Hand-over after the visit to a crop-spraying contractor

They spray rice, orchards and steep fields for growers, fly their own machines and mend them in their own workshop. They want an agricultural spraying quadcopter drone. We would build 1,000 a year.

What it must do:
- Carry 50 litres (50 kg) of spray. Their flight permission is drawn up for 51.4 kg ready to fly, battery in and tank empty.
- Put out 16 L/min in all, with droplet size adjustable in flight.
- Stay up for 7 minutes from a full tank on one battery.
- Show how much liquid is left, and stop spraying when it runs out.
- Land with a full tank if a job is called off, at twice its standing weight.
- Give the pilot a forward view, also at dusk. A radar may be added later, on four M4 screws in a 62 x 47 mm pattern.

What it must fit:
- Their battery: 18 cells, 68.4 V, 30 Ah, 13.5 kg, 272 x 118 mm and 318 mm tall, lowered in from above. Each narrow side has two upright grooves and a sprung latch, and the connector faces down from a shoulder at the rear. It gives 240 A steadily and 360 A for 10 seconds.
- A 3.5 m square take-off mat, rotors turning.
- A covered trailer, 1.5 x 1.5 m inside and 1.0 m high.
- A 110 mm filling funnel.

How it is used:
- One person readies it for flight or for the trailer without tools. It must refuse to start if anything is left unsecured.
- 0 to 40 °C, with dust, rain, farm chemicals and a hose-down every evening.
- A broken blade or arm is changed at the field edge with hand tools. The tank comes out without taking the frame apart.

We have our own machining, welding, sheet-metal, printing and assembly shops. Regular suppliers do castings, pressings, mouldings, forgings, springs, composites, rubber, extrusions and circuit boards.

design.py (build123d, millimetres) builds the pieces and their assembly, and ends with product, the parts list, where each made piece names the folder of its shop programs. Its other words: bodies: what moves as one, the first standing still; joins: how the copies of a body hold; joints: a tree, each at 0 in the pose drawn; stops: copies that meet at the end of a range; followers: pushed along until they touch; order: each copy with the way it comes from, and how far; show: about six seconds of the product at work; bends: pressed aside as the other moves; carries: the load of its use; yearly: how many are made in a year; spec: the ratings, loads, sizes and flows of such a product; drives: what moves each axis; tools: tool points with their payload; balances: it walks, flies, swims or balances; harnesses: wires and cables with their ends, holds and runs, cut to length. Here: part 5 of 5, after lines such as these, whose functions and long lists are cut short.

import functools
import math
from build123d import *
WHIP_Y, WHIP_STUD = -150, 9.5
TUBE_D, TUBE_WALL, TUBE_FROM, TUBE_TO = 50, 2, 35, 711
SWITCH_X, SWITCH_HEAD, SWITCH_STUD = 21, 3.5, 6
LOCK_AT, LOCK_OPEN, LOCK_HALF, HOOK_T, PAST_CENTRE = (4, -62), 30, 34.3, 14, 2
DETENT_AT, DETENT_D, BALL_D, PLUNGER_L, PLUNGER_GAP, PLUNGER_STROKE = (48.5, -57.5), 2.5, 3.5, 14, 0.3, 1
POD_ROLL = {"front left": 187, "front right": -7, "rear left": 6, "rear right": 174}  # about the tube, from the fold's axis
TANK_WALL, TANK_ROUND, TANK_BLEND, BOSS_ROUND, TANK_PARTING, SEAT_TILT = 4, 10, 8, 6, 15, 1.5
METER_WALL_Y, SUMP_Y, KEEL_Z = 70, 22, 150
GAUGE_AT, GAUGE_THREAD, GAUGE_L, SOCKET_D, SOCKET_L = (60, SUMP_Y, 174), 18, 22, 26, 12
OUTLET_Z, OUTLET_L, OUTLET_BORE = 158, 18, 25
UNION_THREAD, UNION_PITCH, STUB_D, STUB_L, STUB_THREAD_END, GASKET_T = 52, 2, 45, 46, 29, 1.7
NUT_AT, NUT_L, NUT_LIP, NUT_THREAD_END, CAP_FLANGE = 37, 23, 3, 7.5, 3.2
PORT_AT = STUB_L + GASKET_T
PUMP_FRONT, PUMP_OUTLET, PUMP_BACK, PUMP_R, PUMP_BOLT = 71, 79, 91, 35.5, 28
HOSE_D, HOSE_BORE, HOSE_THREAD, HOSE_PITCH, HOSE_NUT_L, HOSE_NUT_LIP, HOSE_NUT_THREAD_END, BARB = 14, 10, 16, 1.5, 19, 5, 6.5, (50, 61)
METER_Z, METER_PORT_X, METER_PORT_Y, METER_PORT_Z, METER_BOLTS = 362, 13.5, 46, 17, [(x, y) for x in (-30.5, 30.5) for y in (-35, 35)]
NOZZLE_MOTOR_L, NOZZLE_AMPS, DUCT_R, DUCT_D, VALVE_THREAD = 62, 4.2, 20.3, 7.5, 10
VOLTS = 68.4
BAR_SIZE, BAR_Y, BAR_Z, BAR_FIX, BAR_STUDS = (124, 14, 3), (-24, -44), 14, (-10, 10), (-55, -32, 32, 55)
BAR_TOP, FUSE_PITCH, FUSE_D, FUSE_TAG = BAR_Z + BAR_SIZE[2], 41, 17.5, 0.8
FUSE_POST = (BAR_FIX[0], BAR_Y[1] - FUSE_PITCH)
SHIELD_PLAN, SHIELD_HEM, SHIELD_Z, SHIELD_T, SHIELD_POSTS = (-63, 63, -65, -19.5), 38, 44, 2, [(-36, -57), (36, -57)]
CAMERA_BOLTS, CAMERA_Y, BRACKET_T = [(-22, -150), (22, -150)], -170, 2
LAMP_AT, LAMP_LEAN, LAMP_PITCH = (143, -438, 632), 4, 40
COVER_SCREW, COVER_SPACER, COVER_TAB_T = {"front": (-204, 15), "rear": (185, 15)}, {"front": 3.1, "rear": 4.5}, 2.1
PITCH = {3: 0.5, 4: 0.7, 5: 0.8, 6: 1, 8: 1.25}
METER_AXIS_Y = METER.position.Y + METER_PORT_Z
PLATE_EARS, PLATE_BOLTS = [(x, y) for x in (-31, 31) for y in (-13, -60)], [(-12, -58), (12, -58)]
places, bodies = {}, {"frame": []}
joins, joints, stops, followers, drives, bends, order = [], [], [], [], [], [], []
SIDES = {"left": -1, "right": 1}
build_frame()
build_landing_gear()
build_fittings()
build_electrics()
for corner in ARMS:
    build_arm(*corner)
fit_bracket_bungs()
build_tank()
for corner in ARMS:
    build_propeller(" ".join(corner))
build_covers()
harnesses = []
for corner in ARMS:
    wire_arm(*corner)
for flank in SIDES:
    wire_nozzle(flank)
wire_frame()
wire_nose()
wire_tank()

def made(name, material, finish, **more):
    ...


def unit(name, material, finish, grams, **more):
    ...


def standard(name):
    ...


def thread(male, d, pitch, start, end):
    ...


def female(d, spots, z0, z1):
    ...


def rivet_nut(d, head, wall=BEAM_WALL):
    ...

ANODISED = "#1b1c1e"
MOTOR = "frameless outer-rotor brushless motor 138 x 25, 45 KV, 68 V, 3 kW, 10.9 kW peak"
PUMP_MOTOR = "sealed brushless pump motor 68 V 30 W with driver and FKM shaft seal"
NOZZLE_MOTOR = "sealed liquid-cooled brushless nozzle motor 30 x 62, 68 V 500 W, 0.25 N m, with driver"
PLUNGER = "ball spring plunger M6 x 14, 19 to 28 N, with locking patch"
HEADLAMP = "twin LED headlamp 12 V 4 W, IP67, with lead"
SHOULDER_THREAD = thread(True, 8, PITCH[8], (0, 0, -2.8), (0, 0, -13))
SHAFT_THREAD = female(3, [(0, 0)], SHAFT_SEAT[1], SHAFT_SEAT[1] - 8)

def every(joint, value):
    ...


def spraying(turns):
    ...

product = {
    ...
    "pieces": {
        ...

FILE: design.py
        **made("Front beam bracket", "aluminium 6061-T6", ANODISED),
        **made("Rear beam bracket", "aluminium 6061-T6", ANODISED),
        **made("Leg socket", "aluminium A380", "black paint"),
        **made("Left skid", "aluminium 6061-T6", ANODISED),
        **made("Right skid", "aluminium 6061-T6", ANODISED),
        **made("Foot", "rubber EPDM", "black rubber"),
        **made("Front cross tube", "aluminium 6061-T6", ANODISED),
        **made("Rear cross tube", "aluminium 6061-T6", ANODISED),
        **made("Tee clamp A", "PA6-GF30", "black plastic"),
        **made("Tee clamp B", "PA6-GF30", "black plastic"),
        **made("Arm rest", "PA6-GF30", "black plastic"),
        **made("Rest liner", "rubber EPDM", "dark grey rubber"),
        **made("Weighing seat", "aluminium 6063-T6", ANODISED),
        **made("Weighing shelf", "aluminium 5052-H32", ANODISED),
        **made("Left battery guide", "PA6-GF30", "black plastic"),
        **made("Right battery guide", "PA6-GF30", "black plastic"),
        **made("Tube bung", "silicone", "black rubber"),
        **made("Bracket bung", "silicone", "black rubber"),
        **made("Arm sleeve", "aluminium 6061-T6", ANODISED),
        **made("Lock handle", "aluminium 6061-T6", ANODISED),
        **made("Motor mount", "aluminium A380", "black paint"),
        **made("Tube clamp", "aluminium 6061-T6", ANODISED),
        **made("Pod tub", "PA6-GF30", "black plastic"),
        **made("Lamp hood", "PA6-GF30", "black plastic"),
        **made("Stator carrier", "aluminium A380", "black paint"),
        **made("Bell cap", "aluminium A380", "black paint"),
        **made("Rotor shaft", "stainless steel 303", "stainless steel"),
        **made("Bearing spacer", "aluminium 6061-T6", "aluminium"),
        **made("Propeller hub", "aluminium 7075-T6", ANODISED),
        **made("Hub plate", "aluminium 7075-T6", ANODISED),
        **made("Blade CCW", "PA6-GF30", "#33383b plastic"),
        **made("Blade CW", "PA6-GF30", "#33383b plastic"),
        **made("Blade tang CCW", "aluminium 7075-T6", ANODISED),
        **made("Blade tang CW", "aluminium 7075-T6", ANODISED),
        **made("Tank", "HDPE", "#f1f1ea plastic"),
        **made("Tank outlet", "HDPE", "#f1f1ea plastic", threads=[thread(True, UNION_THREAD, UNION_PITCH, (0, 0, 1), (0, 0, OUTLET_L))]),
        **made("Tank cup", "HDPE", "#f1f1ea plastic"),
        **made("Meter pad", "HDPE", "#f1f1ea plastic"),
        **made("Gauge socket", "HDPE", "#f1f1ea plastic", threads=[thread(False, GAUGE_THREAD, 1, (0, 0, SOCKET_L), (0, 0, 0))]),
        **made("Filler collar", "PP-GF30", "black plastic"),
        **made("Filler lid", "PP", "black plastic"),
        **made("Lid latch", "stainless spring steel 301", "stainless steel", flexible=True),
        **made("Manifold", "PP", "#e6e6ea plastic", threads=[thread(True, UNION_THREAD, UNION_PITCH, (0, STUB_THREAD_END, 0), (0, STUB_L, 0))]),
        **made("Union nut", "PP-GF30", "black plastic", threads=[thread(False, UNION_THREAD, UNION_PITCH, (0, 0, NUT_THREAD_END), (0, 0, NUT_L))]),
        **made("Hose nut", "PP-GF30", "black plastic", threads=[thread(False, HOSE_THREAD, HOSE_PITCH, (0, 0, HOSE_NUT_THREAD_END), (0, 0, HOSE_NUT_L))]),
        **made("Strainer cap", "copolyester", "clear"),
        **made("Pump casing", "PP-GF30", "black plastic", threads=[thread(True, UNION_THREAD, UNION_PITCH, (0, 0, PORT_AT), (0, 0, PUMP_FRONT)),
                                                                   thread(True, HOSE_THREAD, HOSE_PITCH, (0, PUMP_R + 0.5, PUMP_OUTLET), (0, BARB[0] - 0.3, PUMP_OUTLET))]),
        **made("Impeller", "PP-GF30", "black plastic"),
        **made("Nozzle stalk", "PA6-GF30", "black plastic"),
        **made("Nozzle housing", "aluminium 6061-T6", ANODISED),
        **made("Spray disc", "PP-GF30", "black plastic"),
        **made("Tray", "PC-ABS V0", "black plastic"),
        **made("Nose cover", "ASA", "#6ec3ee plastic"),
        **made("Left lamp surround", "ASA", "#6ec3ee plastic"),
        **made("Right lamp surround", "ASA", "#6ec3ee plastic"),
        **made("Tail cover", "ASA", "#6ec3ee plastic"),
        **made("Camera bracket", "aluminium 5052-H32", ANODISED),
        **made("Bus bar", "copper", "tin"),  # once the lugs are on, bars and terminals are brushed with insulating sealant
        **made("Bar shield", "PC-ABS V0", "black plastic"),
        **made("Main board", "FR4", "green"),
        **made("Spray board", "FR4", "green"),
        **{f"{name.capitalize()} arm tube": unit(f"carbon fibre tube 50 x 46 x {TUBE_TO - TUBE_FROM}, drilled, key hole at {roll % 360} degrees", "carbon fibre", "#1c1d1f plastic", 316)
           for name, roll in POD_ROLL.items()},
        "Stator": unit(MOTOR, "electrical steel and copper", "copper", 1330),
        "Magnet ring": unit(MOTOR, "steel and NdFeB", "black paint", 420),
        "Bearing outer ring": {"bought": "BEARING 6003"},
        "Bearing inner ring": {"bought": "BEARING 6003"},
        "Shaft circlip": unit("shaft circlip DIN 471 17 x 1, groove 16.2 x 1.1", "spring steel", "blackened spring steel", 0.833, flexible=True),
        "Speed controller": unit("FOC speed controller 18S 80 V, 60 A, 150 A peak, CAN, potted IPX7, with leads", "aluminium", "dark grey paint", 340),
        "Pod lamp": unit("sealed LED navigation lamp 12 V 1 W, with lead", "PC", "white plastic", 25),
        "Friction washer": unit("PTFE-faced rubber friction washer 10.2 x 30 x 1.1", "rubber NBR", "dark grey rubber", 1),
        "Blade bolt": unit("shoulder screw 10 x 20, M8, ISO 7379, 12.9, zinc flake ISO 10683", "alloy steel 12.9", "zinc flake steel", 26.5, threads=[SHOULDER_THREAD]),
        "Hinge pin": unit("shoulder screw 12 x 100, M10, ISO 7379, 12.9, zinc flake ISO 10683", "alloy steel 12.9", "zinc flake steel", 113,
                          threads=[thread(True, 10, 1.5, (0, 0, -3), (0, 0, -16))]),
        "Frame dowel": standard("ISO2338 6x20"),
        "Key pin": standard("ISO2338 5x16"),
        "Preload spring": unit("wave spring washer 21.6 x 17.8 x 0.3, 30 N at 1.2, free height 2.06", "spring steel", "bright steel", 0.28, flexible=True),
        "Shim ring": unit("shim ring DIN 988 17 x 24 x 0.3", "spring steel", "bright steel", 0.53),
        "Hinge bush": unit("flanged composite bush 12 x 14 x 12, flange 20", "mild steel strip with sintered bronze and PTFE lining", "tin-plated steel", 4.88),
        "Catch pin": {"bought": "ISO2338 8x36", "finish": "stainless steel"},
        "Lid pin": unit("grooved pin 4 x 50, ISO 8740", "stainless steel 303", "stainless steel", 4.9),
        "Lock magnet": {"bought": "MAGNET 6x3"},
        "Lock switch": unit("sealed Hall sensor 5 V, M5 body, switches at 4 mm, with lead", "stainless steel 303", "blackened steel", 2,
                            threads=[thread(True, 5, PITCH[5], (0, 0, 0), (0, 0, -SWITCH_STUD))]),
        "Weighing module": unit("button load cell 100 kg with overload stop and CAN amplifier, 12 V, IP67", "aluminium", "dark grey paint", 95),
        "Cable clip": unit("nylon P-clip 6 mm, 10 wide, M4, black", "pa6", "black plastic", 0.7, flexible=True),
        "Grommet": unit("rubber grommet for an 18 mm hole in a 5 mm wall", "rubber EPDM", "black rubber", 1),
        "Tie mount": unit("self-adhesive cable tie mount 13 x 13, black", "pa6", "black plastic", 0.4),
        "Battery": unit("lithium polymer smart battery 18S 68.4 V 30 Ah, 240 A, 360 A for 10 s, with BMS protection, thermistor, fuse, power switch and side latches",
                        "PC-ABS", "#b9bcc6 plastic", 13500),
        "Battery socket": unit("blade battery socket 100 V 300 A, 450 A for 10 s, with M5 terminals, fuse post and cover pillars", "PA6-GF30 V0", "black plastic", 225,
                               threads=[*female(5, [(x, y) for x in BAR_FIX for y in BAR_Y], BAR_Z, 3), *female(5, [FUSE_POST], BAR_TOP, 3),
                                        *female(4, SHIELD_POSTS, SHIELD_Z, SHIELD_Z - 10)]),
        "Feed fuse": unit("bolt-down fuse BS 88-4, 16 A, 150 V DC, 41 between centres", "ceramic and copper", "white plastic", 20),
        **{f"{board} potting": unit("clear two-part silicone potting compound", "silicone", "clear", 140) for board in ("Main board", "Spray board")},
        "Flight controller": unit("flight controller 12 to 80 V 5 W, two processors, three IMUs, two barometers, CAN, IP67", "aluminium", "aluminium", 190),
        "Positioning module": unit("dual-antenna RTK module 12 V 2 W, CAN", "aluminium", "dark grey paint", 55),
        "Receiver": unit("radio and video link receiver 12 V 3 W", "aluminium", "black paint", 50),
        "Positioning antenna": unit("helical GNSS antenna 25 x 42 with coax lead", "ABS", "black plastic", 18),
        "Radio antenna": unit("2.4 GHz whip antenna on an M5 stud, with coax lead", "ABS", "black plastic", 16,
                              threads=[thread(True, 5, 0.8, (0, 0, 0), (0, 0, -WHIP_STUD))]),
        "Camera": unit("FPV camera 12 V 2 W, IP67, with lead", "aluminium", "#55524c paint", 60, threads=female(3, PLATE_BOLTS, -BRACKET_T, -9)),
        "Headlamp": unit(HEADLAMP, "aluminium", "black paint", 30, threads=female(3, [(0, -LAMP_PITCH / 2), (0, LAMP_PITCH / 2)], 0, 6.3)),
        "Headlamp lens": unit(HEADLAMP, "PC", "#e8ecd8 plastic", 1),
        "Lid gasket": unit("closed-cell EPDM foam gasket 134 x 164 x 4", "EPDM foam", "black rubber", 4),
        "Union gasket": unit("flat gasket EPDM 39 x 49.5 x 2", "rubber EPDM", "black rubber", 2),
        "Snap ring": unit("round wire snap ring DIN 7993 A45, on a shaft 45, wire 2.5", "stainless spring steel", "stainless steel", 5.3, flexible=True),
        "Strainer": unit("strainer cartridge 34 x 99, 50 mesh stainless", "stainless steel 316", "stainless steel", 18),
        "Pump motor": unit(PUMP_MOTOR, "PPS-GF40", "black plastic", 260),
        "Pump motor shaft": unit(PUMP_MOTOR, "stainless steel 316", "stainless steel", 12, threads=SHAFT_THREAD),
        "Pump O-ring": {"bought": "ORING 65.5x2", "material": "rubber FKM"},
        "Nozzle motor": unit(NOZZLE_MOTOR, "stainless steel 316", "black paint", 190),
        "Nozzle motor shaft": unit(NOZZLE_MOTOR, "stainless steel 316", "stainless steel", 12, threads=SHAFT_THREAD),
        "Check valve": unit("anti-drip diaphragm check valve, opens at 0.15 bar, M10 x 1 with sealant coat, barb for 8 mm bore", "stainless steel 316", "black paint", 28,
                            threads=[thread(True, VALVE_THREAD, 1, (0, 0, 0), (0, 0, -4))]),
        "Pump hose": unit("reinforced silicone hose 14 x 10", "silicone", "#ececf0 rubber", 13, flexible=True, tube=HOSE_D),
        "Flow meter": unit("two-channel ultrasonic flow meter 12 V, CAN, with four compression nuts", "PPS", "#2f343c plastic", 170),
        "Level gauge": unit("non-contact liquid level sensor M18 x 1, 5 V, potted, with lead", "ABS", "black plastic", 15,
                            threads=[thread(True, GAUGE_THREAD, 1, (0, 0, SOCKET_L + 2), (0, 0, 0))]),
        "Pad insert": {"bought": "INSERT M3x6"},
        "Neck nut": rivet_nut(3, "countersunk, closed end, with sealant coat", TANK_WALL),
        "Vent valve": unit("umbrella valve 15, for a 3 mm hole in a 2.5 mm wall", "rubber FKM", "black rubber", 0.5),
        "Eccentric bush": unit("eccentric bush 6 x 9 x 14, throw 0.5, hexagon 12", "stainless steel 303", "blackened steel", 6),
        "Ball plunger": unit(PLUNGER, "stainless steel 303", "stainless steel", 2, threads=[thread(True, 6, 1, (0, 0, PLUNGER_L), (0, 0, 0))]),
        "Plunger ball": unit(PLUNGER, "hardened stainless steel 440C", "stainless steel", 0.2),
        "Rivet nut M4": rivet_nut(4, "countersunk"),
        "Rivet nut M5": rivet_nut(5, "countersunk"),
        "Front cover nut": rivet_nut(4, f"spacer head {COVER_SPACER['front']}"),
        "Rear cover nut": rivet_nut(4, f"spacer head {COVER_SPACER['rear']}"),
        "Clinch nut M5": {"bought": "CLINCH M5"},
        # Screws in tapped metal go in with medium threadlocker, which no join names
        "Washer M3": standard("ISO7089 M3"),
        "Washer M10": standard("ISO7089 M10"),
        "Wave washer M6": standard("DIN137 M6"),
        "Cap screw M4x10": standard("ISO4762 M4x10"),
        "Cap screw M4x12": standard("ISO4762 M4x12"),
        "Cap screw M4x16": standard("ISO4762 M4x16"),
        "Cap screw M4x50": standard("ISO4762 M4x50"),
        "Cap screw M5x12": standard("ISO4762 M5x12"),
        "Cap screw M5x16": standard("ISO4762 M5x16"),
        "Cap screw M5x25": standard("ISO4762 M5x25"),
        "Cap screw M5x40": standard("ISO4762 M5x40"),
        "Cap screw M5x50": standard("ISO4762 M5x50"),
        "Cap screw M6x120": standard("ISO4762 M6x120"),
        "Button screw M3x6": standard("ISO7380 M3x6"),
        "Button screw M3x8": standard("ISO7380 M3x8"),
        "Button screw M3x12": standard("ISO7380 M3x12"),
        "Button screw M4x16": standard("ISO7380 M4x16"),
        "Button screw M4x10": standard("ISO7380 M4x10"),
        "Button screw M4x12": standard("ISO7380 M4x12"),
        "Button screw M4x20": standard("ISO7380 M4x20"),
        "Button screw M4x40": standard("ISO7380 M4x40"),
        "Button screw M5x8": standard("ISO7380 M5x8"),
        "Button screw M5x12": standard("ISO7380 M5x12"),
        "Button screw M5x45": standard("ISO7380 M5x45"),
        "Tapping screw 2.9x9.5": standard("TAPPING 2.9x9.5"),
        "Tapping screw 3.5x13": standard("TAPPING 3.5x13"),
        "Lock nut M4": standard("ISO10511 M4"),
        "Lock nut M5": standard("ISO7040 M5"),
        "Lock nut M6": standard("ISO7040 M6"),
        "Lock nut M10": standard("ISO7040 M10"),
    },
    "bodies": bodies, "joins": joins, "joints": joints, "stops": stops, "followers": followers, "bends": bends, "drives": drives, "order": order, "harnesses": harnesses,
    "balances": True,  # it flies
    "tools": [{"on": "Tank-1", "at": (0, -45, 520), "payload_kg": 50}],
    "carries": [{"on": ["Tank-1"], "newtons": 490}],
    "spec": {"grams": 51400, "volts": VOLTS, "watts": 11000, "size": [None, None, 830],
             "loads": [{"on": "Propeller hub-2", "newtons": 560, "way": (0, 0, 1)}],
             "flows": [{"of": "water", "in": (0, SUMP_Y, OUTLET_Z), "out": (side * METER_PORT_X, METER_AXIS_Y, METER_Z + METER_PORT_Y - 2),
                        "bore": 5} for side in SIDES.values()]},
    "show": [{"move": {**every("lock", LOCK_OPEN), "latch": 60}, "seconds": 0.4},
             {"move": {**every("fold", 20), "lid": 120}, "seconds": 1},
             {"move": {**every("fold", 0), "lid": 0}, "seconds": 1},
             {"move": {**every("lock", 0), "latch": 0}, "seconds": 0.4},
             {"light": True, "seconds": 0.3},
             {"move": every("rotor", 360), "seconds": 1.2},
             {"move": {**every("rotor", 2160), **spraying(8)}, "seconds": 3, "steady": True}],
}
